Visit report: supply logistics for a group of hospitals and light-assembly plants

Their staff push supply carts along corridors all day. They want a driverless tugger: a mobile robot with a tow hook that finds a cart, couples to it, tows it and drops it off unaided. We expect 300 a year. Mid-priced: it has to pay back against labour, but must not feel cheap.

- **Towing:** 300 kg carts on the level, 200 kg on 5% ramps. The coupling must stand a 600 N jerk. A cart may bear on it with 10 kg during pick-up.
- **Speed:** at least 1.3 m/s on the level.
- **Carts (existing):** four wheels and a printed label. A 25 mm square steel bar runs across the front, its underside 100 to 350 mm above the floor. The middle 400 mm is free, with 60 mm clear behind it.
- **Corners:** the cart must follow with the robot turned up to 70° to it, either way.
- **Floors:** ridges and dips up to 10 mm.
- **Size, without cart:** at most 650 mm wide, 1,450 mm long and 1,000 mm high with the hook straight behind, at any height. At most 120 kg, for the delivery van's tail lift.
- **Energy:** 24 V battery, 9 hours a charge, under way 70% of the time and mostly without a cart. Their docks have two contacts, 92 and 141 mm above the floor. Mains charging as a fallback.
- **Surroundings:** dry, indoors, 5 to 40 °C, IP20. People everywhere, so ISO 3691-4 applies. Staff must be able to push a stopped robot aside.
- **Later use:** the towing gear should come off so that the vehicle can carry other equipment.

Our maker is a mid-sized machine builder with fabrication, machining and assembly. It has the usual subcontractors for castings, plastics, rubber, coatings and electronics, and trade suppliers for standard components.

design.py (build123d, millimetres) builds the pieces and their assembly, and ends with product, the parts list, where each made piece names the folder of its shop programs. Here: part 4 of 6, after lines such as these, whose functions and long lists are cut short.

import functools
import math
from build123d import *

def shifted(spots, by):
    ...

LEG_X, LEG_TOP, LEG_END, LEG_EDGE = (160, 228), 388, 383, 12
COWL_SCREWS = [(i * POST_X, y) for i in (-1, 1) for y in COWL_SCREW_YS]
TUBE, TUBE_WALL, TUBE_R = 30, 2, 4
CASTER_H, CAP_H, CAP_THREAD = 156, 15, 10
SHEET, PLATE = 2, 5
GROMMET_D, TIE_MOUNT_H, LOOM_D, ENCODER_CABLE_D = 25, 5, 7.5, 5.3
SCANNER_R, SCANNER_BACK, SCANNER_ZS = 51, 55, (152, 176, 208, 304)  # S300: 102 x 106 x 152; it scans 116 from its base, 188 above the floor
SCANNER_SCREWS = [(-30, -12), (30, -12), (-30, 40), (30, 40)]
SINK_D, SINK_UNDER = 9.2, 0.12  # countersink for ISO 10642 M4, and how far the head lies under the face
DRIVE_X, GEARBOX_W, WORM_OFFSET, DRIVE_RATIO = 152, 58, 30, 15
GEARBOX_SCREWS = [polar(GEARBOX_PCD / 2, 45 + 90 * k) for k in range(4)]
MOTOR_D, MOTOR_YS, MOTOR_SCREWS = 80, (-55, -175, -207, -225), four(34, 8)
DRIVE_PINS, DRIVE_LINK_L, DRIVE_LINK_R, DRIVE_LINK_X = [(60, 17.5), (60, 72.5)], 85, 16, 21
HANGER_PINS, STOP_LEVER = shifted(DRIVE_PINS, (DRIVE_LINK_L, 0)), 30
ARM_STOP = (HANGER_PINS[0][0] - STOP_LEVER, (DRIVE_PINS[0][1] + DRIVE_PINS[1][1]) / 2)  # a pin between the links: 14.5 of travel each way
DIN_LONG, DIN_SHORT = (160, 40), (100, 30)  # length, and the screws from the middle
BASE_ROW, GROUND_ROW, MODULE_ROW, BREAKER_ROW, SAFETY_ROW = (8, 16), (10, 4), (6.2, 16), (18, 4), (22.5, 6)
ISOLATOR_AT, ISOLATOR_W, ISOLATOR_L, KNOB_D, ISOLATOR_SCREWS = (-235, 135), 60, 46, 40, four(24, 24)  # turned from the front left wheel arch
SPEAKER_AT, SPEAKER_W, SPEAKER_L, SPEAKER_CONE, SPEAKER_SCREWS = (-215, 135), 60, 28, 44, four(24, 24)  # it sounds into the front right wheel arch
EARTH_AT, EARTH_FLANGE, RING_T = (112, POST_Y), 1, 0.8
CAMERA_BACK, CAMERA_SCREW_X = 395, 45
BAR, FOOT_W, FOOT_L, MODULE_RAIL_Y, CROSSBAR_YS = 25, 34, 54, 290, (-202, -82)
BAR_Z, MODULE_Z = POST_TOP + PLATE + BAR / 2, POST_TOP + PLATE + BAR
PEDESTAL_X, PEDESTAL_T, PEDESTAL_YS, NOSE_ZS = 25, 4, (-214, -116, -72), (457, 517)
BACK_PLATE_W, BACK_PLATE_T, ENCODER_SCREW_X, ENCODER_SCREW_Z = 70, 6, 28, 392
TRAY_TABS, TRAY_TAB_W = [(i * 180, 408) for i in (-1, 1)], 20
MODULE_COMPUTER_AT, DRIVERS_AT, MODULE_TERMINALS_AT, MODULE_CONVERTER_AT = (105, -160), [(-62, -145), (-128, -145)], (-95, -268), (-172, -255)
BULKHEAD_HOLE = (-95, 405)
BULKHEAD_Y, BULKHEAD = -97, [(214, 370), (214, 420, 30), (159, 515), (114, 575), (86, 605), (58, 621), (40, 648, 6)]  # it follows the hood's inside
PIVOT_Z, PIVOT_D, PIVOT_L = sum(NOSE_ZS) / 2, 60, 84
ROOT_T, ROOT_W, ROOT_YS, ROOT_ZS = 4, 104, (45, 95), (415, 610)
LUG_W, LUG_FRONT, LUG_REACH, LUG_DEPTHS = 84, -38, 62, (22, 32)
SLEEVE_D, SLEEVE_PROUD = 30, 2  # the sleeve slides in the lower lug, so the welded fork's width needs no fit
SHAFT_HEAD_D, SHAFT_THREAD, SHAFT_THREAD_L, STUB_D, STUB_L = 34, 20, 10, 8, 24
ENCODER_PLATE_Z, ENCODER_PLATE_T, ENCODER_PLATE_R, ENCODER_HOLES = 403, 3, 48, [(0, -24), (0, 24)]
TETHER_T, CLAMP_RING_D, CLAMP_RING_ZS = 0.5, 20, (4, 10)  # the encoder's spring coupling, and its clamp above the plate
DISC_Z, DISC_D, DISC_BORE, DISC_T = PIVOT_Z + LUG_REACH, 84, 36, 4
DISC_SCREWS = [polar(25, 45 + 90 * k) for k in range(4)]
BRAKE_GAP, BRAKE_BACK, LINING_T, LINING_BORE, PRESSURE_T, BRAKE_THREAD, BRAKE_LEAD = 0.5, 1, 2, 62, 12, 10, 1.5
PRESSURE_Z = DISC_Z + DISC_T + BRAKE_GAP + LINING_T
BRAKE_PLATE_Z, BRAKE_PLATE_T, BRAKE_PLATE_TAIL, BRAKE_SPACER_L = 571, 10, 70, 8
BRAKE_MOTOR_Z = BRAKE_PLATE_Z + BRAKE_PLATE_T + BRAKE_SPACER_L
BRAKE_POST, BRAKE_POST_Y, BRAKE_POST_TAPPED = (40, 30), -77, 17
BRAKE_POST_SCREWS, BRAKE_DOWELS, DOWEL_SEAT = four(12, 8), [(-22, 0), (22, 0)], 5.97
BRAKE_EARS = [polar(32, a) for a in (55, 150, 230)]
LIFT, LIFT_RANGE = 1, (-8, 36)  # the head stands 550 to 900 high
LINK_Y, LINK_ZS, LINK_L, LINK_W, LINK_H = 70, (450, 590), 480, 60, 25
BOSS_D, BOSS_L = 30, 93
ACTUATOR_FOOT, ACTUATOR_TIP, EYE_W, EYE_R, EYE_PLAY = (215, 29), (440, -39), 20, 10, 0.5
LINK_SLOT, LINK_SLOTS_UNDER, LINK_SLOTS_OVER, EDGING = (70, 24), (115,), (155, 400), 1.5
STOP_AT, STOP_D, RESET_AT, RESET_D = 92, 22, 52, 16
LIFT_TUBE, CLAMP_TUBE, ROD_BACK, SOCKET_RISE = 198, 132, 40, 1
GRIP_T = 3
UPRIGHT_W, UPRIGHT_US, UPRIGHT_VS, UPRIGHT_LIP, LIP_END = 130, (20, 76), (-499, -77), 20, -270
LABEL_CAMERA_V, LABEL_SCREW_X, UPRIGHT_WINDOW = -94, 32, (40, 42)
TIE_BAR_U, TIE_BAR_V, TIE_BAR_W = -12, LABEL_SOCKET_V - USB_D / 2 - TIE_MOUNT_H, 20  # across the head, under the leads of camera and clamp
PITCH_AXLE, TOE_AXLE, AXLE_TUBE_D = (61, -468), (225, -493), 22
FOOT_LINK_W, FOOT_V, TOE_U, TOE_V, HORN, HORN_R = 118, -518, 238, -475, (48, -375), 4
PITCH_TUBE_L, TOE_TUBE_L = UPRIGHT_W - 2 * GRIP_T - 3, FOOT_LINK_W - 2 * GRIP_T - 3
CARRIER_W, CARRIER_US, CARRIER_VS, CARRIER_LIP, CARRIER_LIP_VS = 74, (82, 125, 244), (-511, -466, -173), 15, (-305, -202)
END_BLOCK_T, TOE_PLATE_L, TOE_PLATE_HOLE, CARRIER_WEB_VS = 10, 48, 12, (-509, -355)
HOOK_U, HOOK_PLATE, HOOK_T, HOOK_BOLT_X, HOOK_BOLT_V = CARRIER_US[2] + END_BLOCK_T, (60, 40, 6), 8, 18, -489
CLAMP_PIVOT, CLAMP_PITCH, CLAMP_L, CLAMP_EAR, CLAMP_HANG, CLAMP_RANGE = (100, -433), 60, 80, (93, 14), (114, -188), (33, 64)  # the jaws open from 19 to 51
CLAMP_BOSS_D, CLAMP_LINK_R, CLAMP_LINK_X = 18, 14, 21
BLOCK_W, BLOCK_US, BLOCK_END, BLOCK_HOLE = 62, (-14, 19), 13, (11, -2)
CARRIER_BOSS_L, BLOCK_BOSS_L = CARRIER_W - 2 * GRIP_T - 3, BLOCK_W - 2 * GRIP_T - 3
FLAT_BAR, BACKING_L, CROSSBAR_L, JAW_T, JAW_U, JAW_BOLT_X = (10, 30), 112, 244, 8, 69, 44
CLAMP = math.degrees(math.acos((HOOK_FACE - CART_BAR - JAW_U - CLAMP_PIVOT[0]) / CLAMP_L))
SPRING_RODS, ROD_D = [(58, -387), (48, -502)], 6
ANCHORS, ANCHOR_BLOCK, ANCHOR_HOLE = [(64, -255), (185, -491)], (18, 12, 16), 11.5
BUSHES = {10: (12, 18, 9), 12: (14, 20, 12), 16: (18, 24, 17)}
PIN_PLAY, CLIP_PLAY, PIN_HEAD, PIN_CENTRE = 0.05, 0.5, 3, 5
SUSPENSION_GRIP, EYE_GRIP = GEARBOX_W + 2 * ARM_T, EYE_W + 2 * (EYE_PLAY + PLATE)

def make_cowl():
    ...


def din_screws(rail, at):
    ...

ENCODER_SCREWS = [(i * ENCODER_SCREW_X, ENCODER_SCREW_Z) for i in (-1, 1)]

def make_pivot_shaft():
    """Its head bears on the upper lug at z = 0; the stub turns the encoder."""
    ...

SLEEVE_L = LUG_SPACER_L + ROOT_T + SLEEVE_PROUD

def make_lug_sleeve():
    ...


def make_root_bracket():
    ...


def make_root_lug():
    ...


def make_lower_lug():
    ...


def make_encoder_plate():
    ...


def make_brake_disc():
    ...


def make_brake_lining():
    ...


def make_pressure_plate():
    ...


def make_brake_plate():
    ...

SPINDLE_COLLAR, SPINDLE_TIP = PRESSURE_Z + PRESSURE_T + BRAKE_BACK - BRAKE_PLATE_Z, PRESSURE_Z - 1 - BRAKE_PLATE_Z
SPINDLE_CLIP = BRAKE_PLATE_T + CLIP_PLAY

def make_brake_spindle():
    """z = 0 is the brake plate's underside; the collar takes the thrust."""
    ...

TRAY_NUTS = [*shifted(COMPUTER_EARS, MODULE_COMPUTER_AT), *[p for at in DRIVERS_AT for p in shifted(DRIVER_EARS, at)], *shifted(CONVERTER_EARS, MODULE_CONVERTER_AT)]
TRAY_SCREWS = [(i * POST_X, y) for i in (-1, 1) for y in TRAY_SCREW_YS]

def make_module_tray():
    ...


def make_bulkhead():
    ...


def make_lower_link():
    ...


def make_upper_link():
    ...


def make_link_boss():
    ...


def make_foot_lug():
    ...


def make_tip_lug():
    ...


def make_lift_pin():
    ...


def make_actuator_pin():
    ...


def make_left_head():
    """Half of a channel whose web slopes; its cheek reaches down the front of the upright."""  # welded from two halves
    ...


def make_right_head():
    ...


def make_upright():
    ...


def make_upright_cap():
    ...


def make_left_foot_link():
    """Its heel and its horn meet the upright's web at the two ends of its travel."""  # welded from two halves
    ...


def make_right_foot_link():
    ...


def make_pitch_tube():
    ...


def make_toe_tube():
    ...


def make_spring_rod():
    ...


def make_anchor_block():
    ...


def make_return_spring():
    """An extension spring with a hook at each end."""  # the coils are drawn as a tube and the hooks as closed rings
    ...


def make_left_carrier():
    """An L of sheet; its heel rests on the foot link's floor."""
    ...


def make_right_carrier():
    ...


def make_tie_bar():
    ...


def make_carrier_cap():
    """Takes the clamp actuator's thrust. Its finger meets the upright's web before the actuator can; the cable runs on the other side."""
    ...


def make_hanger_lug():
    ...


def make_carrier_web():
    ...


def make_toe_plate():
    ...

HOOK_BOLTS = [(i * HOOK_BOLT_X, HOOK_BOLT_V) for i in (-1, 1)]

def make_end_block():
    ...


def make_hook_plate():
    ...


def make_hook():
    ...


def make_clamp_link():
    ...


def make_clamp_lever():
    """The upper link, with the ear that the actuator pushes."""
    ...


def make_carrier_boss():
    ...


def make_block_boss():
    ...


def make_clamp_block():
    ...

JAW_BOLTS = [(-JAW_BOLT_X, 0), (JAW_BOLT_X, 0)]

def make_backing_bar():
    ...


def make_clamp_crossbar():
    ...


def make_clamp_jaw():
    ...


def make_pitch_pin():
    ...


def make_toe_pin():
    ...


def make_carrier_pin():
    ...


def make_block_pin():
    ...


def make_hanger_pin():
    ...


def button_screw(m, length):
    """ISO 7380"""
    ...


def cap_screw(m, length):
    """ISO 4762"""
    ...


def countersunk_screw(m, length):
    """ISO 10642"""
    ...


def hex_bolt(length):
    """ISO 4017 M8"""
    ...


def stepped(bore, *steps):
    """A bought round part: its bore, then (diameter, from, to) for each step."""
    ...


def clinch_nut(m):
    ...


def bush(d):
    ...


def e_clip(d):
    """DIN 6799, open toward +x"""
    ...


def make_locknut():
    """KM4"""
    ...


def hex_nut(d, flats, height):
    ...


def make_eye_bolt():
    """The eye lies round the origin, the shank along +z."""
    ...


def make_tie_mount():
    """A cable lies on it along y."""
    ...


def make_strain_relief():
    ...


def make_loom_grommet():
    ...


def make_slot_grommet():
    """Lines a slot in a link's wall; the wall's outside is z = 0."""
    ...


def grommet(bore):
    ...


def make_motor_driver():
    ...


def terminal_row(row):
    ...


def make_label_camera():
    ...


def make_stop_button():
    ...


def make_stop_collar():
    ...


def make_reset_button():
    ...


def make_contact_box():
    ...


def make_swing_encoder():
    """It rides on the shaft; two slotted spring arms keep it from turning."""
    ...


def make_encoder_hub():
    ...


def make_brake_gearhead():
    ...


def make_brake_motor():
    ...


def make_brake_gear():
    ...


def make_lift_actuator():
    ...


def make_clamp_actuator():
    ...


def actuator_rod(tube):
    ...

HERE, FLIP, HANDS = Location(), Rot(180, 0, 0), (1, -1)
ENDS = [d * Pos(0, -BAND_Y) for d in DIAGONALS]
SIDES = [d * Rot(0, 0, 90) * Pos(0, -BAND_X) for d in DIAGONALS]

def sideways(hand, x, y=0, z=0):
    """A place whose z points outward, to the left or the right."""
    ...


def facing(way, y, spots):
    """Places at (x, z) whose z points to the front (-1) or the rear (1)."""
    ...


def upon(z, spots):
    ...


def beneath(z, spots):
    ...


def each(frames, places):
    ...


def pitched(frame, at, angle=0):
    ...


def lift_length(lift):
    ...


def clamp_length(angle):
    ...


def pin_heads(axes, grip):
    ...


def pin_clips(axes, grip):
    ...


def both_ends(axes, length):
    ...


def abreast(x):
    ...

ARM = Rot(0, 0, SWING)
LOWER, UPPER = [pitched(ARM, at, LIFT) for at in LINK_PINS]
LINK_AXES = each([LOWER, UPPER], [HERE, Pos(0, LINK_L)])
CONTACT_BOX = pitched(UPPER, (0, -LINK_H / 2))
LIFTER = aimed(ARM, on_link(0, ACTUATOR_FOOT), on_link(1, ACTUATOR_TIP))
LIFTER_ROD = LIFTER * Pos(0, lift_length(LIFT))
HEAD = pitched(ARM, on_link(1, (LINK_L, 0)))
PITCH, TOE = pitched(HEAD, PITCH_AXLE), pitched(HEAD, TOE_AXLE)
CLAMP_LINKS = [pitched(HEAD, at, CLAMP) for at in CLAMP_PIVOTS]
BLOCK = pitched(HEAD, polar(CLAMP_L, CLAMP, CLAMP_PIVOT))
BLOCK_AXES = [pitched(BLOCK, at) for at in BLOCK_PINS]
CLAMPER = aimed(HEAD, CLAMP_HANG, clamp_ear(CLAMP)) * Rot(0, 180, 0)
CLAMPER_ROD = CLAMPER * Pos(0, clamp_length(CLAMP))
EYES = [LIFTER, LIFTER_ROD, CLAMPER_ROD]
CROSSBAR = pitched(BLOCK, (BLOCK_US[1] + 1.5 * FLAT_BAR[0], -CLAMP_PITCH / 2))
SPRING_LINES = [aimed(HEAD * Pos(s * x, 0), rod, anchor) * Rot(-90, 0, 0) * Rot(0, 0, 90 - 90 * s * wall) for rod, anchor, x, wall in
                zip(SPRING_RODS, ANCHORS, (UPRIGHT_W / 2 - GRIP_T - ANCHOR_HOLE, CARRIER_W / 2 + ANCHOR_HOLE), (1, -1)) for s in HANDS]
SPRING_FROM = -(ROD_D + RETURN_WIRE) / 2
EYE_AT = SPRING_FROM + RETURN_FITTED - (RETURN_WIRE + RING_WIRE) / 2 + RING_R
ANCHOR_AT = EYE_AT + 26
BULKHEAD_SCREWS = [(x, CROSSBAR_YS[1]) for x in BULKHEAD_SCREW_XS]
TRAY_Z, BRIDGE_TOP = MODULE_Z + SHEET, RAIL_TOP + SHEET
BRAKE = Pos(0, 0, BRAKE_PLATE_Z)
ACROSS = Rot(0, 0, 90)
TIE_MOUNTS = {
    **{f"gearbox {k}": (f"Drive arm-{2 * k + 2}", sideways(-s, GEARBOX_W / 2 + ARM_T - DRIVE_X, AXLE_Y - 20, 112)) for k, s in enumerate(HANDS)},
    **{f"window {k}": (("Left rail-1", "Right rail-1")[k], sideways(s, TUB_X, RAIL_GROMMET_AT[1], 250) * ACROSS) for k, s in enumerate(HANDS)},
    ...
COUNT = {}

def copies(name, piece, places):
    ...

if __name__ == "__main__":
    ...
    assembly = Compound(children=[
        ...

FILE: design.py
        *copies("Lug sleeve", make_lug_sleeve(), Pos(0, 0, PIVOT_Z - (PIVOT_L + SLEEVE_L) / 2)),  # Lug sleeve
        *copies("Root bracket", make_root_bracket(), ARM),  # Root bracket
        *copies("Root lug", make_root_lug(), ARM * Pos(0, 0, PIVOT_Z + LUG_REACH)),  # Root lug
        *copies("Lower lug", make_lower_lug(), ARM * Pos(0, 0, PIVOT_Z - LUG_REACH) * Rot(0, 180, 0)),  # Lower lug
        *copies("Pivot shaft", make_pivot_shaft(), ARM * Pos(0, 0, DISC_Z)),  # Pivot shaft
        *copies("Locknut", make_locknut(), ARM * Pos(0, 0, PIVOT_Z - LUG_REACH - SLEEVE_PROUD)),  # Locknut
        *copies("Encoder plate", make_encoder_plate(), HERE),  # Encoder plate
        *copies("Encoder plate screw", button_screw(5, 10), facing(1, PEDESTAL_YS[2] + BACK_PLATE_T + ENCODER_PLATE_T, ENCODER_SCREWS)),  # Encoder plate screw
        *copies("Swing encoder", make_swing_encoder(), Pos(0, 0, ENCODER_PLATE_Z)),  # Swing encoder
        *copies("Encoder hub", make_encoder_hub(), ARM * Pos(0, 0, ENCODER_PLATE_Z)),  # Encoder hub
        *copies("Encoder screw", button_screw(3, 6), beneath(ENCODER_PLATE_Z - TETHER_T, ENCODER_HOLES)),  # Encoder screw
        *copies("Brake disc", make_brake_disc(), ARM * Pos(0, 0, DISC_Z)),  # Brake disc
        *copies("Disc screw", countersunk_screw(4, 8), each(ARM, upon(DISC_Z + DISC_T - SINK_UNDER, DISC_SCREWS))),  # Disc screw
        *copies("Brake lining", make_brake_lining(), Pos(0, 0, PRESSURE_Z)),  # Brake lining
        *copies("Pressure plate", make_pressure_plate(), Pos(0, 0, PRESSURE_Z)),  # Pressure plate
        *copies("Brake dowel", stepped(0, (6, 0, 24)), upon(PRESSURE_Z, BRAKE_DOWELS)),  # Brake dowel
        *copies("Brake plate", make_brake_plate(), BRAKE),  # Brake plate
        *copies("Brake bush", bush(10), BRAKE * FLIP),  # Brake bush
        *copies("Brake spindle", make_brake_spindle(), BRAKE),  # Brake spindle
        *copies("Spindle clip", e_clip(10), BRAKE * Pos(0, 0, SPINDLE_CLIP)),  # Spindle clip
        *copies("Brake plate screw", button_screw(6, 20), upon(BRAKE_PLATE_Z + BRAKE_PLATE_T, shifted(BRAKE_POST_SCREWS, (0, BRAKE_POST_Y)))),  # Brake plate screw
        *copies("Brake spacer", stepped(5.3, (10, 0, BRAKE_SPACER_L)), upon(BRAKE_PLATE_Z + BRAKE_PLATE_T, BRAKE_EARS)),  # Brake spacer
        *copies("Brake gearhead", make_brake_gearhead(), Pos(0, 0, BRAKE_MOTOR_Z)),  # Brake gearhead
        *copies("Brake motor", make_brake_motor(), Pos(0, 0, BRAKE_MOTOR_Z)),  # Brake motor
        *copies("Brake gear", make_brake_gear(), Pos(0, 0, BRAKE_MOTOR_Z)),  # Brake gear
        *copies("Gearhead screw", cap_screw(5, 22), upon(BRAKE_MOTOR_Z + 6, BRAKE_EARS)),  # Gearhead screw
        *copies("Lower link", make_lower_link(), LOWER),  # Lower link
        *copies("Upper link", make_upper_link(), UPPER),  # Upper link
        *copies("Link boss", make_link_boss(), each(LINK_AXES, sideways(1, 0))),  # Link boss
        *copies("Link bush", bush(16), both_ends(LINK_AXES, BOSS_L)),  # Link bush
        *copies("Foot lug", make_foot_lug(), each(pitched(LOWER, ACTUATOR_FOOT), abreast((EYE_GRIP - PLATE) / 2))),  # Foot lug
        *copies("Tip lug", make_tip_lug(), each(pitched(UPPER, ACTUATOR_TIP, 180), abreast((EYE_GRIP - PLATE) / 2))),  # Tip lug
        *copies("Lift pin", make_lift_pin(), pin_heads(LINK_AXES, ROOT_W)),  # Lift pin
        *copies("Lift clip", e_clip(16), pin_clips(LINK_AXES, ROOT_W)),  # Lift clip
        *copies("Lift actuator", make_lift_actuator(), LIFTER),  # Lift actuator
        *copies("Lift rod", actuator_rod(LIFT_TUBE), LIFTER_ROD),  # Lift rod
        *copies("Actuator pin", make_actuator_pin(), pin_heads(EYES, EYE_GRIP)),  # Actuator pin
        *copies("Actuator clip", e_clip(8), pin_clips(EYES, EYE_GRIP)),  # Actuator clip
        *copies("Stop button", make_stop_button(), pitched(UPPER, (STOP_AT, LINK_H / 2))),  # Stop button
        *copies("Stop collar", make_stop_collar(), pitched(UPPER, (STOP_AT, LINK_H / 2))),  # Stop collar
        *copies("Reset button", make_reset_button(), pitched(UPPER, (RESET_AT, LINK_H / 2))),  # Reset button
        *copies("Stop nut", stepped(STOP_D, (28, -6, 0)), pitched(UPPER, (STOP_AT, LINK_H / 2 - TUBE_WALL))),  # Stop nut
        *copies("Reset nut", stepped(RESET_D, (21, -5, 0)), pitched(UPPER, (RESET_AT, LINK_H / 2 - TUBE_WALL))),  # Reset nut
        *copies("Contact box", make_contact_box(), CONTACT_BOX),  # Contact box
        *copies("Left head", make_left_head(), HEAD),  # Left head
        *copies("Right head", make_right_head(), HEAD),  # Right head
        *copies("Upright", make_upright(), HEAD),  # Upright
        *copies("Upright cap", make_upright_cap(), HEAD * Pos(0, 0, UPRIGHT_VS[1])),  # Upright cap
        *copies("Tie bar", make_tie_bar(), pitched(HEAD, (TIE_BAR_U - TIE_BAR_W / 2, TIE_BAR_V - GRIP_T))),  # Tie bar
        *copies("Label camera", make_label_camera(), pitched(HEAD, (UPRIGHT_US[0] + GRIP_T, LABEL_CAMERA_V))),  # Label camera
        *copies("Label camera screw", button_screw(4, 10), each(HEAD, facing(-1, UPRIGHT_US[0], [(s * LABEL_SCREW_X, LABEL_CAMERA_V) for s in HANDS]))),  # Label camera screw
        *copies("Left foot link", make_left_foot_link(), HEAD),  # Left foot link
        *copies("Right foot link", make_right_foot_link(), HEAD),  # Right foot link
        *copies("Pitch tube", make_pitch_tube(), PITCH * sideways(1, 0)),  # Pitch tube
        *copies("Spring rod", make_spring_rod(), [HEAD * sideways(1, 0, *at) for at in SPRING_RODS]),  # Spring rod
        *copies("Pitch bush", bush(12), both_ends(PITCH, PITCH_TUBE_L)),  # Pitch bush
        *copies("Pitch pin", make_pitch_pin(), pin_heads(PITCH, UPRIGHT_W)),  # Pitch pin
        *copies("Pitch clip", e_clip(12), pin_clips(PITCH, UPRIGHT_W)),  # Pitch clip
        *copies("Left carrier", make_left_carrier(), HEAD),  # Left carrier
        *copies("Right carrier", make_right_carrier(), HEAD),  # Right carrier
        *copies("Carrier cap", make_carrier_cap(), pitched(HEAD, (CARRIER_US[0], CARRIER_VS[2]))),  # Carrier cap
        *copies("Carrier web", make_carrier_web(), pitched(HEAD, (CARRIER_US[0], CARRIER_WEB_VS[1]), -90)),  # Carrier web
        *copies("Toe plate", make_toe_plate(), pitched(HEAD, (CARRIER_US[2], CARRIER_VS[1]), 180)),  # Toe plate
        *copies("End block", make_end_block(), HEAD * Pos(0, HOOK_U)),  # End block
        *copies("Toe tube", make_toe_tube(), TOE * sideways(1, 0)),  # Toe tube
        *copies("Toe bush", bush(12), both_ends(TOE, TOE_TUBE_L)),  # Toe bush
        *copies("Toe pin", make_toe_pin(), pin_heads(TOE, FOOT_LINK_W)),  # Toe pin
        *copies("Toe clip", e_clip(12), pin_clips(TOE, FOOT_LINK_W)),  # Toe clip
        *copies("Anchor block", make_anchor_block(), each(SPRING_LINES, Pos(0, 0, ANCHOR_AT))),  # Anchor block
        *copies("Eye bolt", make_eye_bolt(), each(SPRING_LINES, Pos(0, 0, EYE_AT))),  # Eye bolt
        *copies("Anchor nut", hex_nut(5, 8, 4.7), each(SPRING_LINES, Pos(0, 0, ANCHOR_AT + ANCHOR_BLOCK[2] / 2))),  # Anchor nut
        *copies("Return spring", make_return_spring(), each(SPRING_LINES, Pos(0, 0, SPRING_FROM) * ACROSS)),  # Return spring
        *copies("Hook plate", make_hook_plate(), HEAD * Pos(0, HOOK_U)),  # Hook plate
        *copies("Hook", make_hook(), HEAD * Pos(0, HOOK_U)),  # Hook
        *copies("Hook bolt", hex_bolt(16), each(HEAD, facing(1, HOOK_U + HOOK_PLATE[2], HOOK_BOLTS))),  # Hook bolt
        *copies("Clamp lever", make_clamp_lever(), each(CLAMP_LINKS[0], abreast((EYE_GRIP - PLATE) / 2))),  # Clamp lever
        *copies("Clamp link", make_clamp_link(), each(CLAMP_LINKS[1], abreast(CLAMP_LINK_X))),  # Clamp link
        *copies("Carrier boss", make_carrier_boss(), each(CLAMP_LINKS, sideways(1, 0))),  # Carrier boss
        *copies("Block boss", make_block_boss(), each(BLOCK_AXES, sideways(1, 0))),  # Block boss
        *copies("Carrier bush", bush(10), both_ends(CLAMP_LINKS, CARRIER_BOSS_L)),  # Carrier bush
        *copies("Block bush", bush(10), both_ends(BLOCK_AXES, BLOCK_BOSS_L)),  # Block bush
        *copies("Carrier pin", make_carrier_pin(), pin_heads(CLAMP_LINKS, CARRIER_W)),  # Carrier pin
        *copies("Carrier clip", e_clip(10), pin_clips(CLAMP_LINKS, CARRIER_W)),  # Carrier clip
        *copies("Clamp block", make_clamp_block(), BLOCK),  # Clamp block
        *copies("Backing bar", make_backing_bar(), CROSSBAR * Pos(0, -FLAT_BAR[0])),  # Backing bar
        *copies("Block pin", make_block_pin(), pin_heads(BLOCK_AXES, BLOCK_W)),  # Block pin
        *copies("Block clip", e_clip(10), pin_clips(BLOCK_AXES, BLOCK_W)),  # Block clip
        *copies("Clamp crossbar", make_clamp_crossbar(), CROSSBAR),  # Clamp crossbar
        *copies("Clamp jaw", make_clamp_jaw(), each(BLOCK, abreast((CROSSBAR_L + JAW_T) / 2))),  # Clamp jaw
        *copies("Jaw bolt", hex_bolt(20), each(CROSSBAR, facing(1, FLAT_BAR[0] / 2, JAW_BOLTS))),  # Jaw bolt
        *copies("Clamp actuator", make_clamp_actuator(), CLAMPER),  # Clamp actuator
        *copies("Clamp rod", actuator_rod(CLAMP_TUBE), CLAMPER_ROD),  # Clamp rod
        *copies("Hanger lug", make_hanger_lug(), each(pitched(HEAD, CLAMP_HANG, 180), abreast((EYE_GRIP - PLATE) / 2))),  # Hanger lug
        *copies("Hanger pin", make_hanger_pin(), pin_heads(CLAMPER, CARRIER_W)),  # Hanger pin
        *copies("Hanger clip", e_clip(8), pin_clips(CLAMPER, CARRIER_W)),  # Hanger clip
        *copies("Module tray", make_module_tray(), Pos(0, 0, MODULE_Z)),  # Module tray

        *copies("Tray nut", clinch_nut(4), beneath(MODULE_Z, TRAY_NUTS + din_screws(DIN_SHORT, MODULE_TERMINALS_AT))),  # Tray nut
        *copies("Tray screw", button_screw(5, 12), upon(TRAY_Z, TRAY_SCREWS)),  # Tray screw
        *copies("Tab nut", clinch_nut(4), facing(-1, BULKHEAD_Y - SHEET, TRAY_TABS)),  # Tab nut
        *copies("Tab screw", button_screw(4, 8), facing(1, BULKHEAD_Y + SHEET, TRAY_TABS)),  # Tab screw
        *copies("Motor driver", make_motor_driver(), upon(TRAY_Z, DRIVERS_AT)),  # Motor driver
        *copies("Module terminals", terminal_row(MODULE_ROW), Pos(*MODULE_TERMINALS_AT, TRAY_Z)),  # Module terminals
        *copies("Unit screw", button_screw(4, 8), upon(TRAY_Z + SHEET, TRAY_NUTS) + upon(TRAY_Z + 1, din_screws(DIN_SHORT, MODULE_TERMINALS_AT))),  # Unit screw
        *copies("Bulkhead", make_bulkhead(), HERE),  # Bulkhead
        *copies("Bulkhead screw", button_screw(5, 12), upon(TRAY_Z, BULKHEAD_SCREWS)),  # Bulkhead screw
        *copies("Bulkhead grommet", grommet(ENCODER_CABLE_D), facing(1, BULKHEAD_Y, [BULKHEAD_HOLE])),  # Bulkhead grommet
        *copies("Strain relief", make_strain_relief(), facing(1, CROSSBAR_YS[1] + BAR / 2 - TUBE_WALL, [(0, BAR_Z)])),  # Strain relief
        *copies("Loom grommet", make_loom_grommet(), facing(1, CROSSBAR_YS[1] - BAR / 2, [(0, BAR_Z)])),  # Loom grommet
        *copies("Slot grommet", make_slot_grommet(), each(LOWER, upon(LINK_H / 2, [(0, y) for y in LINK_SLOTS_OVER]) + beneath(-LINK_H / 2, [(0, y) for y in LINK_SLOTS_UNDER]))),  # Slot grommet
        *copies("Tie mount", make_tie_mount(), [place for _, place in TIE_MOUNTS.values()]),  # Tie mount
        *copies("Cowl", make_cowl(), HERE),  # Cowl
        *copies("Cowl screw", button_screw(5, 12), upon(LEG_TOP, COWL_SCREWS)),  # Cowl screw
    ])

    S235, S355, GALVANISED, C45 = "mild steel S235", "structural steel S355", "galvanised steel DX51D", "steel C45"
    BLACK, GREY, ZINC, WHITE, GLOW = "#17181a paint", "#9b9ea3 paint", "zinc steel", "#f6f4f2 plastic", "#a9c4ff plastic"
    PITCHES = {3: 0.5, 4: 0.7, 5: 0.8, 6: 1, 10: 1.5}
    UP, DOWN, LEFT, RIGHT, AHEAD, BEHIND = (0, 0, 1), (0, 0, -1), (1, 0, 0), (-1, 0, 0), (0, -1, 0), (0, 1, 0)

    def made(material, finish, **more):
        return {"material": material, "finish": finish, **more}

    def bought(name, finish=None, grams=None, **more):
        return {"bought": name, **({"finish": finish, "grams": grams} if finish else {}), **more}

    def thread(d, starts, run, male=False, pitch=None):
        return [{"male": male, "d": d, "pitch": pitch or PITCHES[d], "from": p, "to": list(Vector(p) + Vector(run))} for p in starts]

    def on_z(z, spots):
        return [(x, y, z) for x, y in spots]

    def dry_bush(d):
        return bought(f"flanged dry bush {d} x {BUSHES[d][0]} x {BUSHES[d][2]}, steel-backed PTFE", "bronze", d / 3)

    def at(frame, *point):
        return list((frame * Pos(*(point or (0, 0, 0)))).position)

    def toward(frame, way):
        return list((frame * Pos(*way)).position - frame.position)

    def every(*names):
        return [f"{name}-{k + 1}" for name in names for k in range(COUNT[name])]

    def share(k, of, *names):
        """The k-th of so many equal shares of each piece's copies."""
        return [copy for name in names for copy in every(name)[k * COUNT[name] // of:(k + 1) * COUNT[name] // of]]

    def put(what, way=UP, travel=60, frame=HERE):
        return {"put": [what] if isinstance(what, str) else what, "from": toward(frame, way), "travel": travel}

    def led(what, *path, frame=HERE):
        return {"put": [what] if isinstance(what, str) else what, "path": [toward(frame, move) for move in path]}

    def hooked(springs):
        return {"put": springs, "in_place": "threaded"}  # they are stretched and hooked on with pliers

    def group(name, first, *steps):
        return {"group": name, "steps": [{"put": [first] if isinstance(first, str) else first}, *steps]}

    def joined(how, hosts, guests):
        return [[g, h, how] for h in ([hosts] if isinstance(hosts, str) else hosts) for g in ([guests] if isinstance(guests, str) else guests)]

    def dealt(how, host, *guests):
        """Each copy of a piece takes its share of the others."""
        return [j for k, h in enumerate(every(host)) for j in joined(how, h, share(k, COUNT[host], *guests))]

    def bushed(pair, frame):
        return [put(pair[0], LEFT, 30, frame), put(pair[1], RIGHT, 30, frame)]

    def pinned(pins, clips, frame):
        return [put(pins, LEFT, 150, frame), put(clips, DOWN, 16, frame)]

    def joint(name, on, moves, frame, axis=LEFT, kind="hinge", **more):
        return {"name": name, "type": kind, "on": on, "moves": moves, "at": at(frame), "axis": toward(frame, axis), **more}

    def loop(a, b, frame):
        return {"between": [a, b], "at": at(frame), "axis": toward(frame, LEFT)}

    CASTER = "swivel castor 125 x 32, 100 kg, ball bearings, M10 stem"
    GEARBOX = "worm gearbox size 030, 15:1, hollow output 14, lip seals"
    MOTOR = "permanent-magnet DC motor 24 V 250 W, 3500 rpm, 0.68 N m, with suppression, encoder, spring-applied brake 2 N m and latching sockets"
    SCANNER = "safety laser scanner 270 degrees, protective field to 3 m, 24 V 6 W (S300)"
    ENCODER = "two-channel absolute encoder 38 mm, PL d, 24 V 1 W, CANopen Safety, hollow shaft 8 with clamp ring and spring stator coupling"
    BRAKE_MOTOR = "DC motor 24 V 20 W with worm gear, 60 rpm, 2 N m, and Hall encoder"
    LIFT_ACTUATOR, CLAMP_ACTUATOR = [f"linear actuator 24 V 60 W, 1500 N, stroke {s}, self-locking up to 2500 N, with hand drive, potentiometer, limit switches and Micro-Fit socket" for s in (100, 30)]
    STOP = "emergency stop button 22 mm, two channels, with reset button, contact box and Micro-Fit socket"
    BATTERY_SWITCH = "rotary battery switch 48 V DC 100 A, lockable, terminals 16 mm2"
    RIVET_NUT = bought("blind rivet nut M5, flush head", ZINC, 2, threads=thread(5, [(0, 0, 0)], (0, 0, -12)))
    PANEL_THREAD = thread(16, [(0, 0, 0)], (0, 0, -18), True, 1)

    pieces = {
        # Welded frame
        "Post": made(S235, BLACK),
        "Post cap": made(S235, BLACK),
        "Sill tube": made(S235, BLACK),
        "Long tube": made(S235, BLACK),
        "Cross tube": made(S235, BLACK),
        "Floor beam": made(S235, BLACK),
        "Tub": made(S235, BLACK),
        "End plate": made(S235, BLACK),
        "Sonar bracket": made(S235, BLACK),
        "Battery tray": made(S235, BLACK),
        "Computer shelf": made(S235, BLACK),
        "Hanger": made(S235, BLACK),
        "Spring bridge": made(S235, BLACK),
        "Shell tab": made(S235, BLACK),
        "Socket plate": made(S235, BLACK),
        "Corner plate": made(S235, BLACK),
        "Button panel": made(S235, BLACK),
        "Scanner lug": made(S235, BLACK),
        "Guard lug": made(S235, BLACK),
        "Skirt stay": made(S235, BLACK),
        "Stay nut": bought("CLINCH M4"),
        "Frame rivet nut": RIVET_NUT,
        "Sill rivet nut": RIVET_NUT,
        "Tub nut": bought("CLINCH M4"),
        "End plate nut": bought("CLINCH M5"),
        "Sill nut": bought("CLINCH M4"),
        "Grommet": bought("cable grommet 25 x 19", "black rubber", 3, material="rubber"),
        # Casters and drive units
        "Caster stem": bought(CASTER, ZINC, 170, threads=thread(CAP_THREAD, [(0, 0, CASTER_H)], (0, 0, CAP_H), True)),
        "Caster fork": bought(CASTER, "#8d9094 paint", 330),
        "Caster wheel": bought(CASTER, "#3c3d42 plastic", 180),
        "Caster tyre": bought(CASTER, "#77787c plastic", 170),
        "Drive arm": made(S235, BLACK),
        "Suspension link": made(S235, BLACK),
        "Arm tube": made(S235, BLACK),
        "Spring seat": made(S235, BLACK),
        "Arm bush": dry_bush(12),
        "Suspension pin": made(C45, ZINC),
        "Suspension clip": bought("DIN6799 9"),
        "Spring guide": made("acetal (POM)", "black plastic"),
        "Guide screw": bought("ISO4762 M5x18"),
        "Suspension spring": made("spring steel", ZINC),
        "Gearbox": bought(GEARBOX, BLACK, 850, threads=[t for s in HANDS for t in thread(6, [(s * GEARBOX_W / 2, *p) for p in GEARBOX_SCREWS], (-13 * s, 0, 0))]),
        "Worm wheel": bought(GEARBOX, "steel", 260),
        "Worm": bought(GEARBOX, "steel", 90),
        "Motor stator": bought(MOTOR, BLACK, 1750, threads=thread(5, on_z(0, MOTOR_SCREWS), (0, 0, 11))),
        "Motor rotor": bought(MOTOR, "copper", 950),
        "Motor brake": bought(MOTOR, "#c9a13a paint", 520),
        "Motor encoder": bought(MOTOR, "black plastic", 40),
        "Motor screw": bought("ISO4762 M5x16"),
        "Bearing housing": made("aluminium 6061-T6", "aluminium"),
        "Gearbox screw": bought("ISO4762 M6x25"),
        "Inner arm screw": bought("ISO4762 M6x20"),
        "Wheel bearing outer": bought("BEARING 6004"),
        "Wheel bearing inner": bought("BEARING 6004"),
        "Circlip": bought("retaining clip DIN 472 42 x 1.75", "blackened steel", 5, material="spring steel", flexible=True),
        "Axle": made(C45, "blackened steel"),
        "Key": bought("parallel key DIN 6885 A 5 x 5 x 20", "steel", 4),
        "Wheel hub": made("aluminium 6061-T6", "aluminium"),
        "Tyre": made("rubber NBR", "#2f6fd0 rubber"),
        "Hub cap": made(S235, ZINC),
        "Hub cap screw": bought("ISO7380 M4x8"),
        "Wheel screw with thread lock": bought("ISO7380 M6x16"),
        # Electrics of the base
        "Charger": bought("battery charger 230 V to 24 V 12 A, with mains fuse and drive-inhibit contact", "#1668c0 paint", 1300),
        "Charger screw": bought("ISO7380 M4x8"),
        "Isolator": bought(BATTERY_SWITCH, "black plastic", 190, threads=thread(4, on_z(0, ISOLATOR_SCREWS), (0, 0, -9))),
        "Isolator knob": bought(BATTERY_SWITCH, "black plastic", 15),
        "Isolator screw": bought("ISO7380 M4x8"),
        "Loudspeaker": bought("boxed loudspeaker with amplifier and USB lead, 5 V 2 W, 88 dB at 1 m", "black plastic", 90, threads=thread(4, on_z(0, SPEAKER_SCREWS), (0, 0, -9))),
        "Speaker screw": bought("ISO7380 M4x8"),
        "Earth stud": bought("weld stud M4 x 10 with flange", "copper", 2, material=S235, threads=thread(4, [(0, 0, EARTH_FLANGE)], (0, 0, 10), True)),
        "Earth nut": bought("ISO10511 M4"),
        "Battery": bought("Li-NMC battery 24 V 50 Ah with protection (BMS), thermistor, 40 A slow fuse, SB50 socket and SMBus socket", "#77756e paint", 9600),
        "Battery strap": made(GALVANISED, ZINC),
        "Battery pad": bought("self-adhesive EPDM foam tape 26 x 4", "black rubber", 3, material="foam"),
        "Strap screw": bought("ISO7380 M5x12"),
        "Computer": bought("mini PC (NUC) 19 V 15 W with mounting ears", "#2b2d30 paint", 620),
        "Computer screw": bought("ISO7380 M4x8"),
        "Left rail": made(GALVANISED, ZINC),
        "Right rail": made(GALVANISED, ZINC),
        "Left rail nut": bought("CLINCH M4"),
        "Right rail nut": bought("CLINCH M4"),
        "Rail standoff": bought("STANDOFF M3x8"),
        "Rail screw": bought("ISO7380 M5x12"),
        "Long DIN rail": bought("top-hat rail EN 60715 35 x 7.5 x 160", ZINC, 55),
        "Short DIN rail": bought("top-hat rail EN 60715 35 x 7.5 x 100", ZINC, 35),
        "DIN rail screw": bought("ISO7380 M4x8"),
        "Terminal row": bought("row of 16 push-in terminals 4 mm2 with bridges", "#9a9c9e plastic", 230),
        "Pad diode": bought("ideal diode (MOSFET) module for top-hat rail, 24 V 20 A", "#9a9c9e plastic", 110),
        "Safety controller": bought("modular safety controller 24 V 6 W, PL d, with speed monitor for two encoders, CANopen Safety port, scanner link (EFI) and Ethernet gateway", "#f2c80f plastic", 800),
        "Breakers": bought("four single-pole DC breakers, curve C (10 A, 10 A, 16 A, 30 A), on a busbar", "#e4e4e0 plastic", 480),
        "Regulator": bought("buck-boost DC/DC converter for top-hat rail, 24 V 6 A from 18 to 36 V, common return", "#9a9c9e plastic", 190),
        "Ground block": bought("row of 4 bridged push-in terminals 10 mm2", "#2f5fb0 plastic", 120),
        "Contactor": bought("two-pole contactor 63 A DC, coil 24 V 4 W with diode, mirror contact", "#6a6d72 plastic", 380),
        "Motor controller": bought("two-channel DC motor controller 24 V, 2 x 20 A, 2 x 30 A peak, separate logic supply, encoder and stop inputs, USB", "#26282b paint", 450),
        "Converter": bought("DC/DC converter 24 V to 19 V 5 A", "aluminium", 380),
        "Bay screw": bought("ISO7380 M4x8"),
        "Power board": made("FR4", "green plastic"),
        "Power board screw": bought("ISO7380 M3x8"),
        "Bridge": made(GALVANISED, ZINC),
        "Bridge nut": bought("CLINCH M4"),
        "Bridge standoff": bought("STANDOFF M3x8"),
        "Bridge screw": bought("ISO7380 M4x8"),
        "Router": bought("Wi-Fi router with four Ethernet ports, 19 V 5 W", "#34363a plastic", 150),
        "Router screw": bought("ISO7380 M4x8"),
        "Interface board": made("FR4", "green plastic"),
        "Board case": made("PETG", "#f0d020 plastic"),
        "Case screw": bought("ISO4762 M3x22"),
        "Controller cover": made(GALVANISED, ZINC),
        "Cover screw": bought("ISO7380 M4x8"),
        "Deck socket": bought("M12 panel socket with M16 thread and leads", "nickel", 22, threads=PANEL_THREAD),
        "Blanking plug": bought("blanking plug M16", "black plastic", 4, threads=PANEL_THREAD),
        "Push button": bought("push button 16 mm with leads, 24 V", "#30343a plastic", 14, threads=PANEL_THREAD),
        "Mode switch": bought("selector switch 16 mm with leads, 24 V", "#30343a plastic", 16, threads=PANEL_THREAD),
        "Brake release switch": bought("selector switch 16 mm with leads, three changeover poles, 24 V 2 A", "#30343a plastic", 18, threads=PANEL_THREAD),
        "Charging inlet": bought("mains inlet 16 mm, 3-pole, 250 V 5 A, with leads", "black plastic", 15, threads=PANEL_THREAD),
        "Panel nut": bought("panel nut M16 x 1", "nickel", 3, threads=thread(16, [(0, 0, 0)], (0, 0, -3), pitch=1)),
        # Sensors, lights and covers of the base
        "Scanner body": bought(SCANNER, "#f2c80f paint", 1000, threads=thread(4, on_z(SCANNER_ZS[3], SCANNER_SCREWS), (0, 0, -8))),
        "Scanner window": bought(SCANNER, "#0c0c10 plastic", 200),
        "Scanner guard": made(S235, BLACK),
        "Guard screw": bought("ISO7380 M6x12"),
        "Scanner plate": made(S235, BLACK),
        "Scanner screw": bought("ISO10642 M4x10"),
        "Levelling screw": bought("ISO7380 M6x25"),
        "Levelling nut": bought("ISO4035 M6"),
        "Camera bracket": made(GALVANISED, ZINC),
        "Bracket screw": bought("ISO7380 M5x12"),
        "Depth camera": bought("3D depth camera, USB 3, 5 V 2 W", "#101114 plastic", 110, threads=thread(4, [(s * CAMERA_SCREW_X, 0, 0) for s in HANDS], (0, -8, 0))),
        "Camera screw": bought("ISO7380 M4x8"),
        "Side light rail": made(S235, "white paint"),
        "End light rail": made(S235, "white paint"),
        "Ledge nut": bought("CLINCH M4"),
        "Band standoff": bought("STANDOFF M4x8"),
        "Light rail screw": bought("ISO7380 M5x12"),
        "Side LED strip": bought("addressable RGB LED strip 24 V 3 W, self-adhesive, with leads", "#7fa8ff plastic", 22),
        "End LED strip": bought("addressable RGB LED strip 24 V 1.5 W, self-adhesive, with leads", "#7fa8ff plastic", 12),
        "Side diffuser": made("acrylic", GLOW),
        "End diffuser": made("acrylic", GLOW),
        "Diffuser screw": bought("ISO7380 M4x8"),
        "Corner bumper": made("acetal (POM)", "black plastic"),
        "Bumper screw": bought("ISO7380 M4x16"),
        "Side skirt": made("ABS", WHITE),
        "Front skirt": made("ABS", WHITE),
        "Rear skirt": made("ABS", WHITE),
        "Charging pad": made("copper", "nickel"),
        "Pad screw": bought("ISO7380 M4x12"),
        "Pad nut": bought("ISO4032 M4"),
        "Sonar": bought("ultrasonic distance sensor 5 V with leads", "#3a3a3c plastic", 15),
        "Ledge screw": bought("ISO7380 M4x8"),
        "Sill screw": bought("ISO7380 M4x8"),
        "Stay screw": bought("ISO7380 M4x8"),
        "Top shell": made("ABS", WHITE),
        "Shell washer": bought("large washer ISO 7093 4.3 x 12 x 1", ZINC, 1),
        "Shell screw": bought("ISO7380 M4x10"),
        # Tow module: frame, pivot and brake
        "Module rail": made(S235, GREY),
        "Front crossbar": made(S235, GREY),
        "Rear crossbar": made(S235, GREY),
        "Module foot": made(S235, GREY),
        "Pedestal side": made(S235, GREY),
        "Pedestal cover": made(S235, GREY),
        "Pedestal back": made(S235, GREY),
        "Brake post": made(S235, GREY),
        "Pivot housing": made(S235, GREY),
        "Module rivet nut": RIVET_NUT,
        "Module washer": bought("ISO7089 M10"),
        "Module bolt": bought("ISO4762 M10x20"),
        "Swing buffer": bought("polyurethane buffer 25 x 20, 90 Shore A, with M6 stud", "black rubber", 18, material="TPU", threads=thread(6, [(0, 0, 0)], (0, 0, -10), True)),
        "Pivot bearing outer": bought("BEARING 6005"),
        "Pivot bearing inner": bought("BEARING 6005"),
        "Bearing spacer": made(S235, ZINC),
        "Lug spacer": made(S235, ZINC),
        "Lug sleeve": made(S235, ZINC),
        "Root bracket": made(S235, GREY),
        "Root lug": made(S235, GREY),
        "Lower lug": made(S235, GREY),
        "Pivot shaft": made(C45, "blackened steel"),
        "Locknut": bought("self-locking shaft nut KM4, M20 x 1", ZINC, 20, threads=thread(SHAFT_THREAD, [(0, 0, 0)], (0, 0, -6), pitch=1)),
        "Encoder plate": made(S235, GREY),
        "Encoder plate screw": bought("ISO7380 M5x10"),
        "Swing encoder": bought(ENCODER, "black paint", 90),
        "Encoder hub": bought(ENCODER, "steel", 10),
        "Encoder screw": bought("ISO7380 M3x6"),
        "Brake disc": made(S235, ZINC),
        "Disc screw": bought("ISO10642 M4x8"),
        "Brake lining": made("phenolic laminate", "#5a4636 plastic"),
        "Pressure plate": made(S235, ZINC, threads=thread(BRAKE_THREAD, [(0, 0, 0)], (0, 0, PRESSURE_T))),
        "Brake dowel": bought("ISO2338 6x24"),
        "Brake plate": made(S355, ZINC),
        "Brake bush": dry_bush(10),
        "Brake spindle": made(C45, "blackened steel", threads=thread(BRAKE_THREAD, [(0, 0, SPINDLE_TIP)], (0, 0, SPINDLE_COLLAR - 2.5 - SPINDLE_TIP), True)),
        "Spindle clip": bought("DIN6799 8"),
        "Brake plate screw": bought("ISO7380 M6x20"),
        "Brake spacer": bought("spacer sleeve 5.3 x 10 x 8", ZINC, 4),
        "Brake gearhead": bought(BRAKE_MOTOR, "#efe9df plastic", 70),
        "Brake motor": bought(BRAKE_MOTOR, ZINC, 260),
        "Brake gear": bought(BRAKE_MOTOR, "#e2d6bd plastic", 20),
        "Gearhead screw": bought("ISO4762 M5x22"),
        # Lift
        "Lower link": made(S235, GREY),
        "Upper link": made(S235, GREY),
        "Link boss": made(S235, GREY),
        "Link bush": dry_bush(16),
        "Foot lug": made(S235, GREY),
        "Tip lug": made(S235, GREY),
        "Lift pin": made(C45, ZINC),
        "Lift clip": bought("DIN6799 12"),
        "Lift actuator": bought(LIFT_ACTUATOR, "aluminium", 900),
        "Lift rod": bought(LIFT_ACTUATOR, "chrome", 200),
        "Actuator pin": made(C45, ZINC),
        "Actuator clip": bought("DIN6799 6"),
        "Stop button": bought(STOP, "#d2201a plastic", 35),
        "Stop collar": bought(STOP, "#f2c80f plastic", 10),
        "Reset button": bought(STOP, "black plastic", 15),
        "Stop nut": bought(STOP, "black plastic", 2),
        "Reset nut": bought(STOP, "black plastic", 1),
        "Contact box": bought(STOP, "#8f9296 plastic", 70),
        # Gripper
        "Left head": made(S235, GREY),
        "Right head": made(S235, GREY),
        "Upright": made(S235, GREY),
        "Upright cap": made(S235, GREY),
        "Tie bar": made(S235, GREY),
        "Label camera": bought("2D label camera with light, USB, 5 V 2 W", "#101114 plastic", 90, threads=thread(4, [(s * LABEL_SCREW_X, 0, 0) for s in HANDS], (0, 9, 0))),
        "Label camera screw": bought("ISO7380 M4x10"),
        "Left foot link": made(S235, GREY),
        "Right foot link": made(S235, GREY),
        "Pitch tube": made(S235, GREY),
        "Spring rod": made(S235, GREY),
        "Pitch bush": dry_bush(12),
        "Pitch pin": made(C45, ZINC),
        "Pitch clip": bought("DIN6799 9"),
        "Left carrier": made(S235, GREY),
        "Right carrier": made(S235, GREY),
        "Carrier cap": made(S235, GREY),
        "Carrier web": made(S235, GREY),
        "Toe plate": made(S235, GREY),
        "End block": made(S235, GREY),
        "Toe tube": made(S235, GREY),
        "Toe bush": dry_bush(12),
        "Toe pin": made(C45, ZINC),
        "Toe clip": bought("DIN6799 9"),
        "Anchor block": made(S235, GREY, threads=thread(5, [(0, 0, ANCHOR_BLOCK[2] / 2)], (0, 0, -ANCHOR_BLOCK[2]))),
        "Eye bolt": bought("spring anchor eye bolt M5 x 35", ZINC, 8, threads=thread(5, [(0, 0, 9)], (0, 0, 31), True)),
        "Anchor nut": bought("ISO4032 M5"),
        "Return spring": made("spring steel", ZINC),
        "Hook plate": made(S355, GREY),
        "Hook": made(S355, GREY),
        "Hook bolt": bought("ISO4017 M8x16"),
        "Clamp lever": made(S355, GREY),
        "Clamp link": made(S355, GREY),
        "Carrier boss": made(S235, GREY),
        "Block boss": made(S235, GREY),
        "Carrier bush": dry_bush(10),
        "Block bush": dry_bush(10),
        "Carrier pin": made(C45, ZINC),
        "Carrier clip": bought("DIN6799 8"),
        "Clamp block": made(S235, GREY),
        "Backing bar": made(S235, GREY),
        "Block pin": made(C45, ZINC),
        "Block clip": bought("DIN6799 8"),
        "Clamp crossbar": made(S355, GREY),
        "Clamp jaw": made(S355, GREY),
        "Jaw bolt": bought("ISO4017 M8x20"),
        "Clamp actuator": bought(CLAMP_ACTUATOR, "aluminium", 820),
        "Clamp rod": bought(CLAMP_ACTUATOR, "chrome", 150),
        "Hanger lug": made(S235, GREY),
        "Hanger pin": made(C45, ZINC),
        "Hanger clip": bought("DIN6799 6"),
        # Electrics and cowl of the tow module
        "Module tray": made(GALVANISED, ZINC),
        "Tray nut": bought("CLINCH M4"),
        "Tray screw": bought("ISO7380 M5x12"),
        "Tab nut": bought("CLINCH M4"),
        "Tab screw": bought("ISO7380 M4x8"),
        "Motor driver": bought("two-channel DC motor driver 24 V, 2 x 7 A, separate logic supply, feedback inputs, USB, CAN", "#1c1d20 plastic", 90),
        "Module terminals": bought("row of 16 push-in terminals 6.2 mm with bridges; two hold 5 A fuses", "#9a9c9e plastic", 170),
        "Unit screw": bought("ISO7380 M4x8"),
        "Bulkhead": made(S235, GREY),
        "Bulkhead screw": bought("ISO7380 M5x12"),
        "Bulkhead grommet": bought("strain relief grommet 25 x 5", "black rubber", 4, material="rubber"),
        "Strain relief": bought("slit strain relief grommet 16 x 7.5", "black rubber", 2, material="rubber"),
        "Loom grommet": bought("cable grommet 16 x 13", "black rubber", 1, material="rubber"),
        "Slot grommet": bought("oval cable grommet 70 x 24", "black rubber", 3, material="rubber"),
        "Tie mount": bought("self-adhesive cable tie mount 19 x 19", "black plastic", 1, material="ABS"),
        "Cowl": made("ABS", WHITE),
        "Cowl screw": bought("ISO7380 M5x12"),
    }
    pieces = {name: p if "bought" in p else {"folder": name.lower().replace(" ", "_"), **p} for name, p in pieces.items()}

    SIDE_NAMES = list(enumerate(("left", "right")))
    CORNER_NAMES = list(enumerate(("front right", "front left", "rear right", "rear left")))
    LIGHT_RAILS = list(zip(every("Side light rail", "End light rail"), SIDES + ENDS, every("Side LED strip", "End LED strip"), every("Side diffuser", "End diffuser"),
                           [every("Ledge nut")[a:b] for a, b in ((0, 4), (4, 8), (8, 11), (11, 14))], [slice(a, b) for a, b in ((0, 4), (4, 8), (8, 10), (10, 12))],
                           [every("Light rail screw")[a:b] for a, b in ((0, 3), (3, 6), (6, 8), (8, 10))]))
    CARRIER_SIDES, HEAD_SIDES, FOOT_SIDES = [every(f"Left {name}", f"Right {name}") for name in ("carrier", "head", "foot link")]
    CORNER_FITTINGS = every("Push button", "Mode switch", "Brake release switch", "Charging inlet")
    DRIVE_LINK_NAMES = list(enumerate(("low link", "high link")))

    def drive_link(k, n):
        """The plates, tubes and bushes of one suspension link."""
        return share(2 * k + n, 4, "Suspension link"), share(k, 2, "Arm tube")[n::2], share(4 * k + n, 8, "Arm bush") + share(4 * k + n + 2, 8, "Arm bush")

    bodies = {
        "base": [],
        **{f"{corner} fork": share(k, 4, "Caster fork") for k, corner in CORNER_NAMES},
        **{f"{corner} caster": share(k, 4, "Caster wheel", "Caster tyre") for k, corner in CORNER_NAMES},
        **{f"{side} drive": share(k, 2, "Drive arm", "Spring seat", "Gearbox", "Motor stator", "Motor brake", "Motor encoder", "Motor screw", "Bearing housing", "Gearbox screw", "Inner arm screw",
                                  "Wheel bearing outer", "Circlip") + share(k, 4, "Spring guide", "Guide screw") + share(k, 2, "Suspension pin")[:2] + share(k, 2, "Suspension clip")[:2] for k, side in SIDE_NAMES},
        **{f"{side} {name}": sum(drive_link(k, n), []) for k, side in SIDE_NAMES for n, name in DRIVE_LINK_NAMES},
        **{f"{side} wheel": share(k, 2, "Axle", "Key", "Worm wheel", "Wheel bearing inner", "Wheel hub", "Tyre", "Hub cap", "Hub cap screw", "Wheel screw with thread lock") for k, side in SIDE_NAMES},
        **{f"{side} rotor": share(k, 2, "Motor rotor", "Worm") for k, side in SIDE_NAMES},
        "root": every("Root bracket", "Root lug", "Lower lug", "Pivot shaft", "Pivot bearing inner", "Bearing spacer", "Lug spacer", "Lug sleeve", "Locknut", "Encoder hub", "Brake disc", "Disc screw")
                + every("Lift pin", "Lift clip")[::2],
        "brake spindle": every("Brake spindle", "Spindle clip", "Brake gear"),
        "brake shoe": every("Pressure plate", "Brake lining", "Brake dowel"),
        "lower link": every("Lower link", "Foot lug", "Slot grommet") + share(0, 2, "Link boss", "Link bush") + share(0, 3, "Actuator pin", "Actuator clip"),
        "upper link": every("Upper link", "Tip lug", "Stop button", "Stop collar", "Reset button", "Stop nut", "Reset nut", "Contact box") + share(1, 2, "Link boss", "Link bush") + share(1, 3, "Actuator pin", "Actuator clip"),
        "lift actuator": ["Lift actuator-1"],
        "lift rod": ["Lift rod-1"],
        "upright": HEAD_SIDES + every("Upright", "Upright cap", "Tie bar", "Label camera", "Label camera screw", "Pitch pin", "Pitch clip") + every("Lift pin", "Lift clip")[1::2] + share(0, 2, "Anchor block", "Eye bolt", "Anchor nut"),
        "foot link": FOOT_SIDES + every("Pitch tube", "Spring rod", "Return spring", "Pitch bush", "Toe pin", "Toe clip"),
        "carrier": CARRIER_SIDES + every("Carrier cap", "Carrier web", "Toe plate", "End block", "Toe tube", "Toe bush", "Hook plate", "Hook", "Hook bolt", "Carrier pin", "Carrier clip",
                                         "Hanger pin", "Hanger clip", "Hanger lug") + share(1, 2, "Anchor block", "Eye bolt", "Anchor nut"),
        "clamp lever": every("Clamp lever") + share(0, 2, "Carrier boss", "Block boss", "Carrier bush", "Block bush") + share(2, 3, "Actuator pin", "Actuator clip"),
        "clamp link": every("Clamp link") + share(1, 2, "Carrier boss", "Block boss", "Carrier bush", "Block bush"),
        "clamp jaws": every("Clamp block", "Backing bar", "Block pin", "Block clip", "Clamp crossbar", "Clamp jaw", "Jaw bolt"),
        "clamp actuator": ["Clamp actuator-1"],
        "clamp rod": ["Clamp rod-1"],
    }

    MOUNTS = dict(zip(TIE_MOUNTS, every("Tie mount")))
    for name, (host, _) in TIE_MOUNTS.items():
        next((body for body in bodies.values() if host in body), []).append(MOUNTS[name])

    def mounts(*words):
        return [copy for name, copy in MOUNTS.items() if name.startswith(words)]

    # Welds are MAG, but for the earth stud's, which is a stud weld. Rivet nuts are crimped.
    # Clinch nuts, standoffs and wrapped bushes are sold oversize and pressed in; they and the rivet nuts are drawn at the size of their holes
    # Screws and caster stems that clamp metal get medium thread lock; screws on ABS or acrylic have a dry nylon patch instead. Neither is drawn
    joins = [
        *joined("weld", ["Post-2", "Post-4"], ["Sill tube-1", "Long tube-1"]), *joined("weld", ["Post-1", "Post-3"], ["Sill tube-2", "Long tube-2"]),
        *joined("weld", ["Post-1", "Post-2"], every("Cross tube")[::2]), *joined("weld", ["Post-3", "Post-4"], every("Cross tube")[1::2]),
        *[j for k, post in enumerate(every("Post")) for j in joined("weld", post, every("Post cap")[k::4])],
        *joined("weld", every("Sill tube"), every("Floor beam")), *joined("weld", "Tub-1", every("Floor beam", "End plate", "Battery tray", "Sonar bracket") + share(0, 2, "Cross tube")),
        *joined("weld", "Floor beam-2", every("Hanger", "Spring bridge")), *dealt("weld", "Sill tube", "Spring bridge"),
        ["Computer shelf-1", "Cross tube-1", "weld"],
        *joined("weld", "Long tube-1", every("Socket plate") + share(1, 2, "Shell tab")), *joined("weld", "Long tube-2", share(0, 2, "Shell tab")),
        ["Corner plate-1", "Post-1", "weld"], ["Corner plate-2", "Post-4", "weld"], ["Scanner lug-1", "Post-2", "weld"], ["Scanner lug-2", "Post-3", "weld"],
        *dealt("weld", "Corner plate", "Button panel"), *dealt("weld", "Sill tube", "Skirt stay"), *dealt("press", "Skirt stay", "Stay nut"),
        *joined("weld", ["Post-2", "Cross tube-1"], "Guard lug-1"), *joined("weld", ["Post-3", "Cross tube-2"], "Guard lug-2"),
        *[j for k in (0, 1) for j in joined("crimp", f"Floor beam-{k + 1}", every("Frame rivet nut")[k::2])], *dealt("crimp", "Sill tube", "Sill rivet nut"),
        *dealt("press", "Tub", "Tub nut"), *dealt("press", "End plate", "Sill nut"),
        *joined("press", "End plate-1", every("End plate nut")[:4]), *joined("press", "End plate-2", every("End plate nut")[4:]),
        *[j for k in (0, 1) for n in (0, 1) for j in joined("weld", *drive_link(k, n)[:2])], ["Spring seat-1", "Drive arm-1", "weld"], ["Spring seat-2", "Drive arm-3", "weld"], *dealt("press", "Arm tube", "Arm bush"),
        *dealt("press", "Axle", "Wheel bearing inner"), *dealt("overmould", "Wheel hub", "Tyre"),
        *dealt("press", "Left rail", "Left rail nut"), *dealt("press", "Right rail", "Right rail nut", "Rail standoff"),
        *joined("press", "Bridge-1", every("Bridge nut")), *joined("press", "Bridge-2", every("Bridge standoff")),
        *joined("snap", "Long DIN rail-1", every("Terminal row", "Pad diode")), ["Safety controller-1", "Long DIN rail-2", "snap"],
        *joined("snap", "Long DIN rail-3", every("Regulator", "Breakers", "Ground block")), *joined("snap", "Short DIN rail-1", every("Contactor")), ["Module terminals-1", "Short DIN rail-2", "snap"],
        *[j for rail_, _, leds, _, nuts, posts, _ in LIGHT_RAILS for j in joined("press", rail_, nuts + every("Band standoff")[posts]) + joined("glue", rail_, leds)],
        *joined("glue", "Front skirt-1", share(0, 2, "Sonar")), *[[f"Sonar-{k + 2}", f"Sonar bracket-{k}", "glue"] for k in (1, 2)],
        ["Battery pad-1", "Battery strap-1", "glue"], ["Earth stud-1", "Cross tube-2", "weld"],
        *joined("weld", every("Module rail", "Pedestal side"), every("Front crossbar", "Rear crossbar")),
        *[j for k in (0, 1) for j in joined("weld", f"Module rail-{k + 1}", every("Module foot")[k::2])],
        *joined("weld", every("Pedestal side"), every("Pedestal cover", "Pedestal back", "Pivot housing")), ["Brake post-1", "Pedestal cover-1", "weld"],
        *[j for k, bar in enumerate(every("Module rail", "Rear crossbar")) for j in joined("crimp", bar, share(k, 3, "Module rivet nut"))],
        *dealt("press", "Pivot housing", "Pivot bearing outer"), *dealt("weld", "Root bracket", "Root lug", "Lower lug"), ["Encoder hub-1", "Pivot shaft-1", "clamp"],
        ["Brake lining-1", "Pressure plate-1", "glue"], *dealt("press", "Pressure plate", "Brake dowel"), ["Brake bush-1", "Brake plate-1", "press"],
        *joined("weld", "Lower link-1", every("Foot lug") + share(0, 2, "Link boss")), *joined("weld", "Upper link-1", every("Tip lug") + share(1, 2, "Link boss")),
        *dealt("press", "Link boss", "Link bush"),
        *joined("weld", "Upright-1", HEAD_SIDES + every("Upright cap") + share(0, 2, "Anchor block")), *joined("weld", HEAD_SIDES, every("Upright cap", "Tie bar")), [*HEAD_SIDES, "weld"],
        [*FOOT_SIDES, "weld"], *joined("weld", FOOT_SIDES, every("Pitch tube", "Spring rod")), *dealt("press", "Pitch tube", "Pitch bush"), *dealt("press", "Toe tube", "Toe bush"),
        *joined("weld", CARRIER_SIDES, every("Carrier cap", "Carrier web", "Toe plate", "End block", "Toe tube")),
        ["Anchor block-3", "Left carrier-1", "weld"], ["Anchor block-4", "Right carrier-1", "weld"], ["Hook-1", "Hook plate-1", "weld"], *dealt("weld", "Carrier cap", "Hanger lug"),
        *[j for k, link in enumerate(("Clamp lever", "Clamp link")) for j in joined("weld", share(k, 2, "Carrier boss", "Block boss"), every(link))],
        *dealt("press", "Carrier boss", "Carrier bush"), *dealt("press", "Block boss", "Block bush"),
        ["Backing bar-1", "Clamp block-1", "weld"], *dealt("weld", "Clamp crossbar", "Clamp jaw"), *dealt("press", "Module tray", "Tray nut"),
        *[[MOUNTS[name], host, "glue"] for name, (host, _) in TIE_MOUNTS.items()],
    ]

    stop = (STOP_LEVER, ARM_STOP[1] - HANGER_PINS[0][1])
    BOUNCE = math.degrees(math.acos((DRIVE_LINK_R + (12 - PIN_PLAY) / 2) / math.hypot(*stop)) - math.atan2(*stop))
    horn = (HORN[0] + HORN_R - PITCH_AXLE[0], HORN[1] - HORN_R - PITCH_AXLE[1])
    TOE_UP = math.degrees(math.acos((UPRIGHT_US[0] + GRIP_T + HORN_R - PITCH_AXLE[0]) / math.hypot(*horn)) - math.atan2(horn[1], horn[0]))
    lip = (TOE_U - TOE_AXLE[0], TOE_AXLE[1] - FOOT_V - GRIP_T)
    HEEL_UP = math.degrees(math.acos((TOE_AXLE[1] - CARRIER_VS[0]) / math.hypot(*lip)) - math.atan2(*lip))
    LIFT_STROKE = [lift_length(a) - lift_length(LIFT) for a in LIFT_RANGE]
    CLAMP_STROKE = [clamp_length(a) - clamp_length(CLAMP) for a in CLAMP_RANGE[::-1]]
    BRAKE_TURNS = [-360 * BRAKE_BACK / BRAKE_LEAD, 360 * BRAKE_GAP / BRAKE_LEAD]
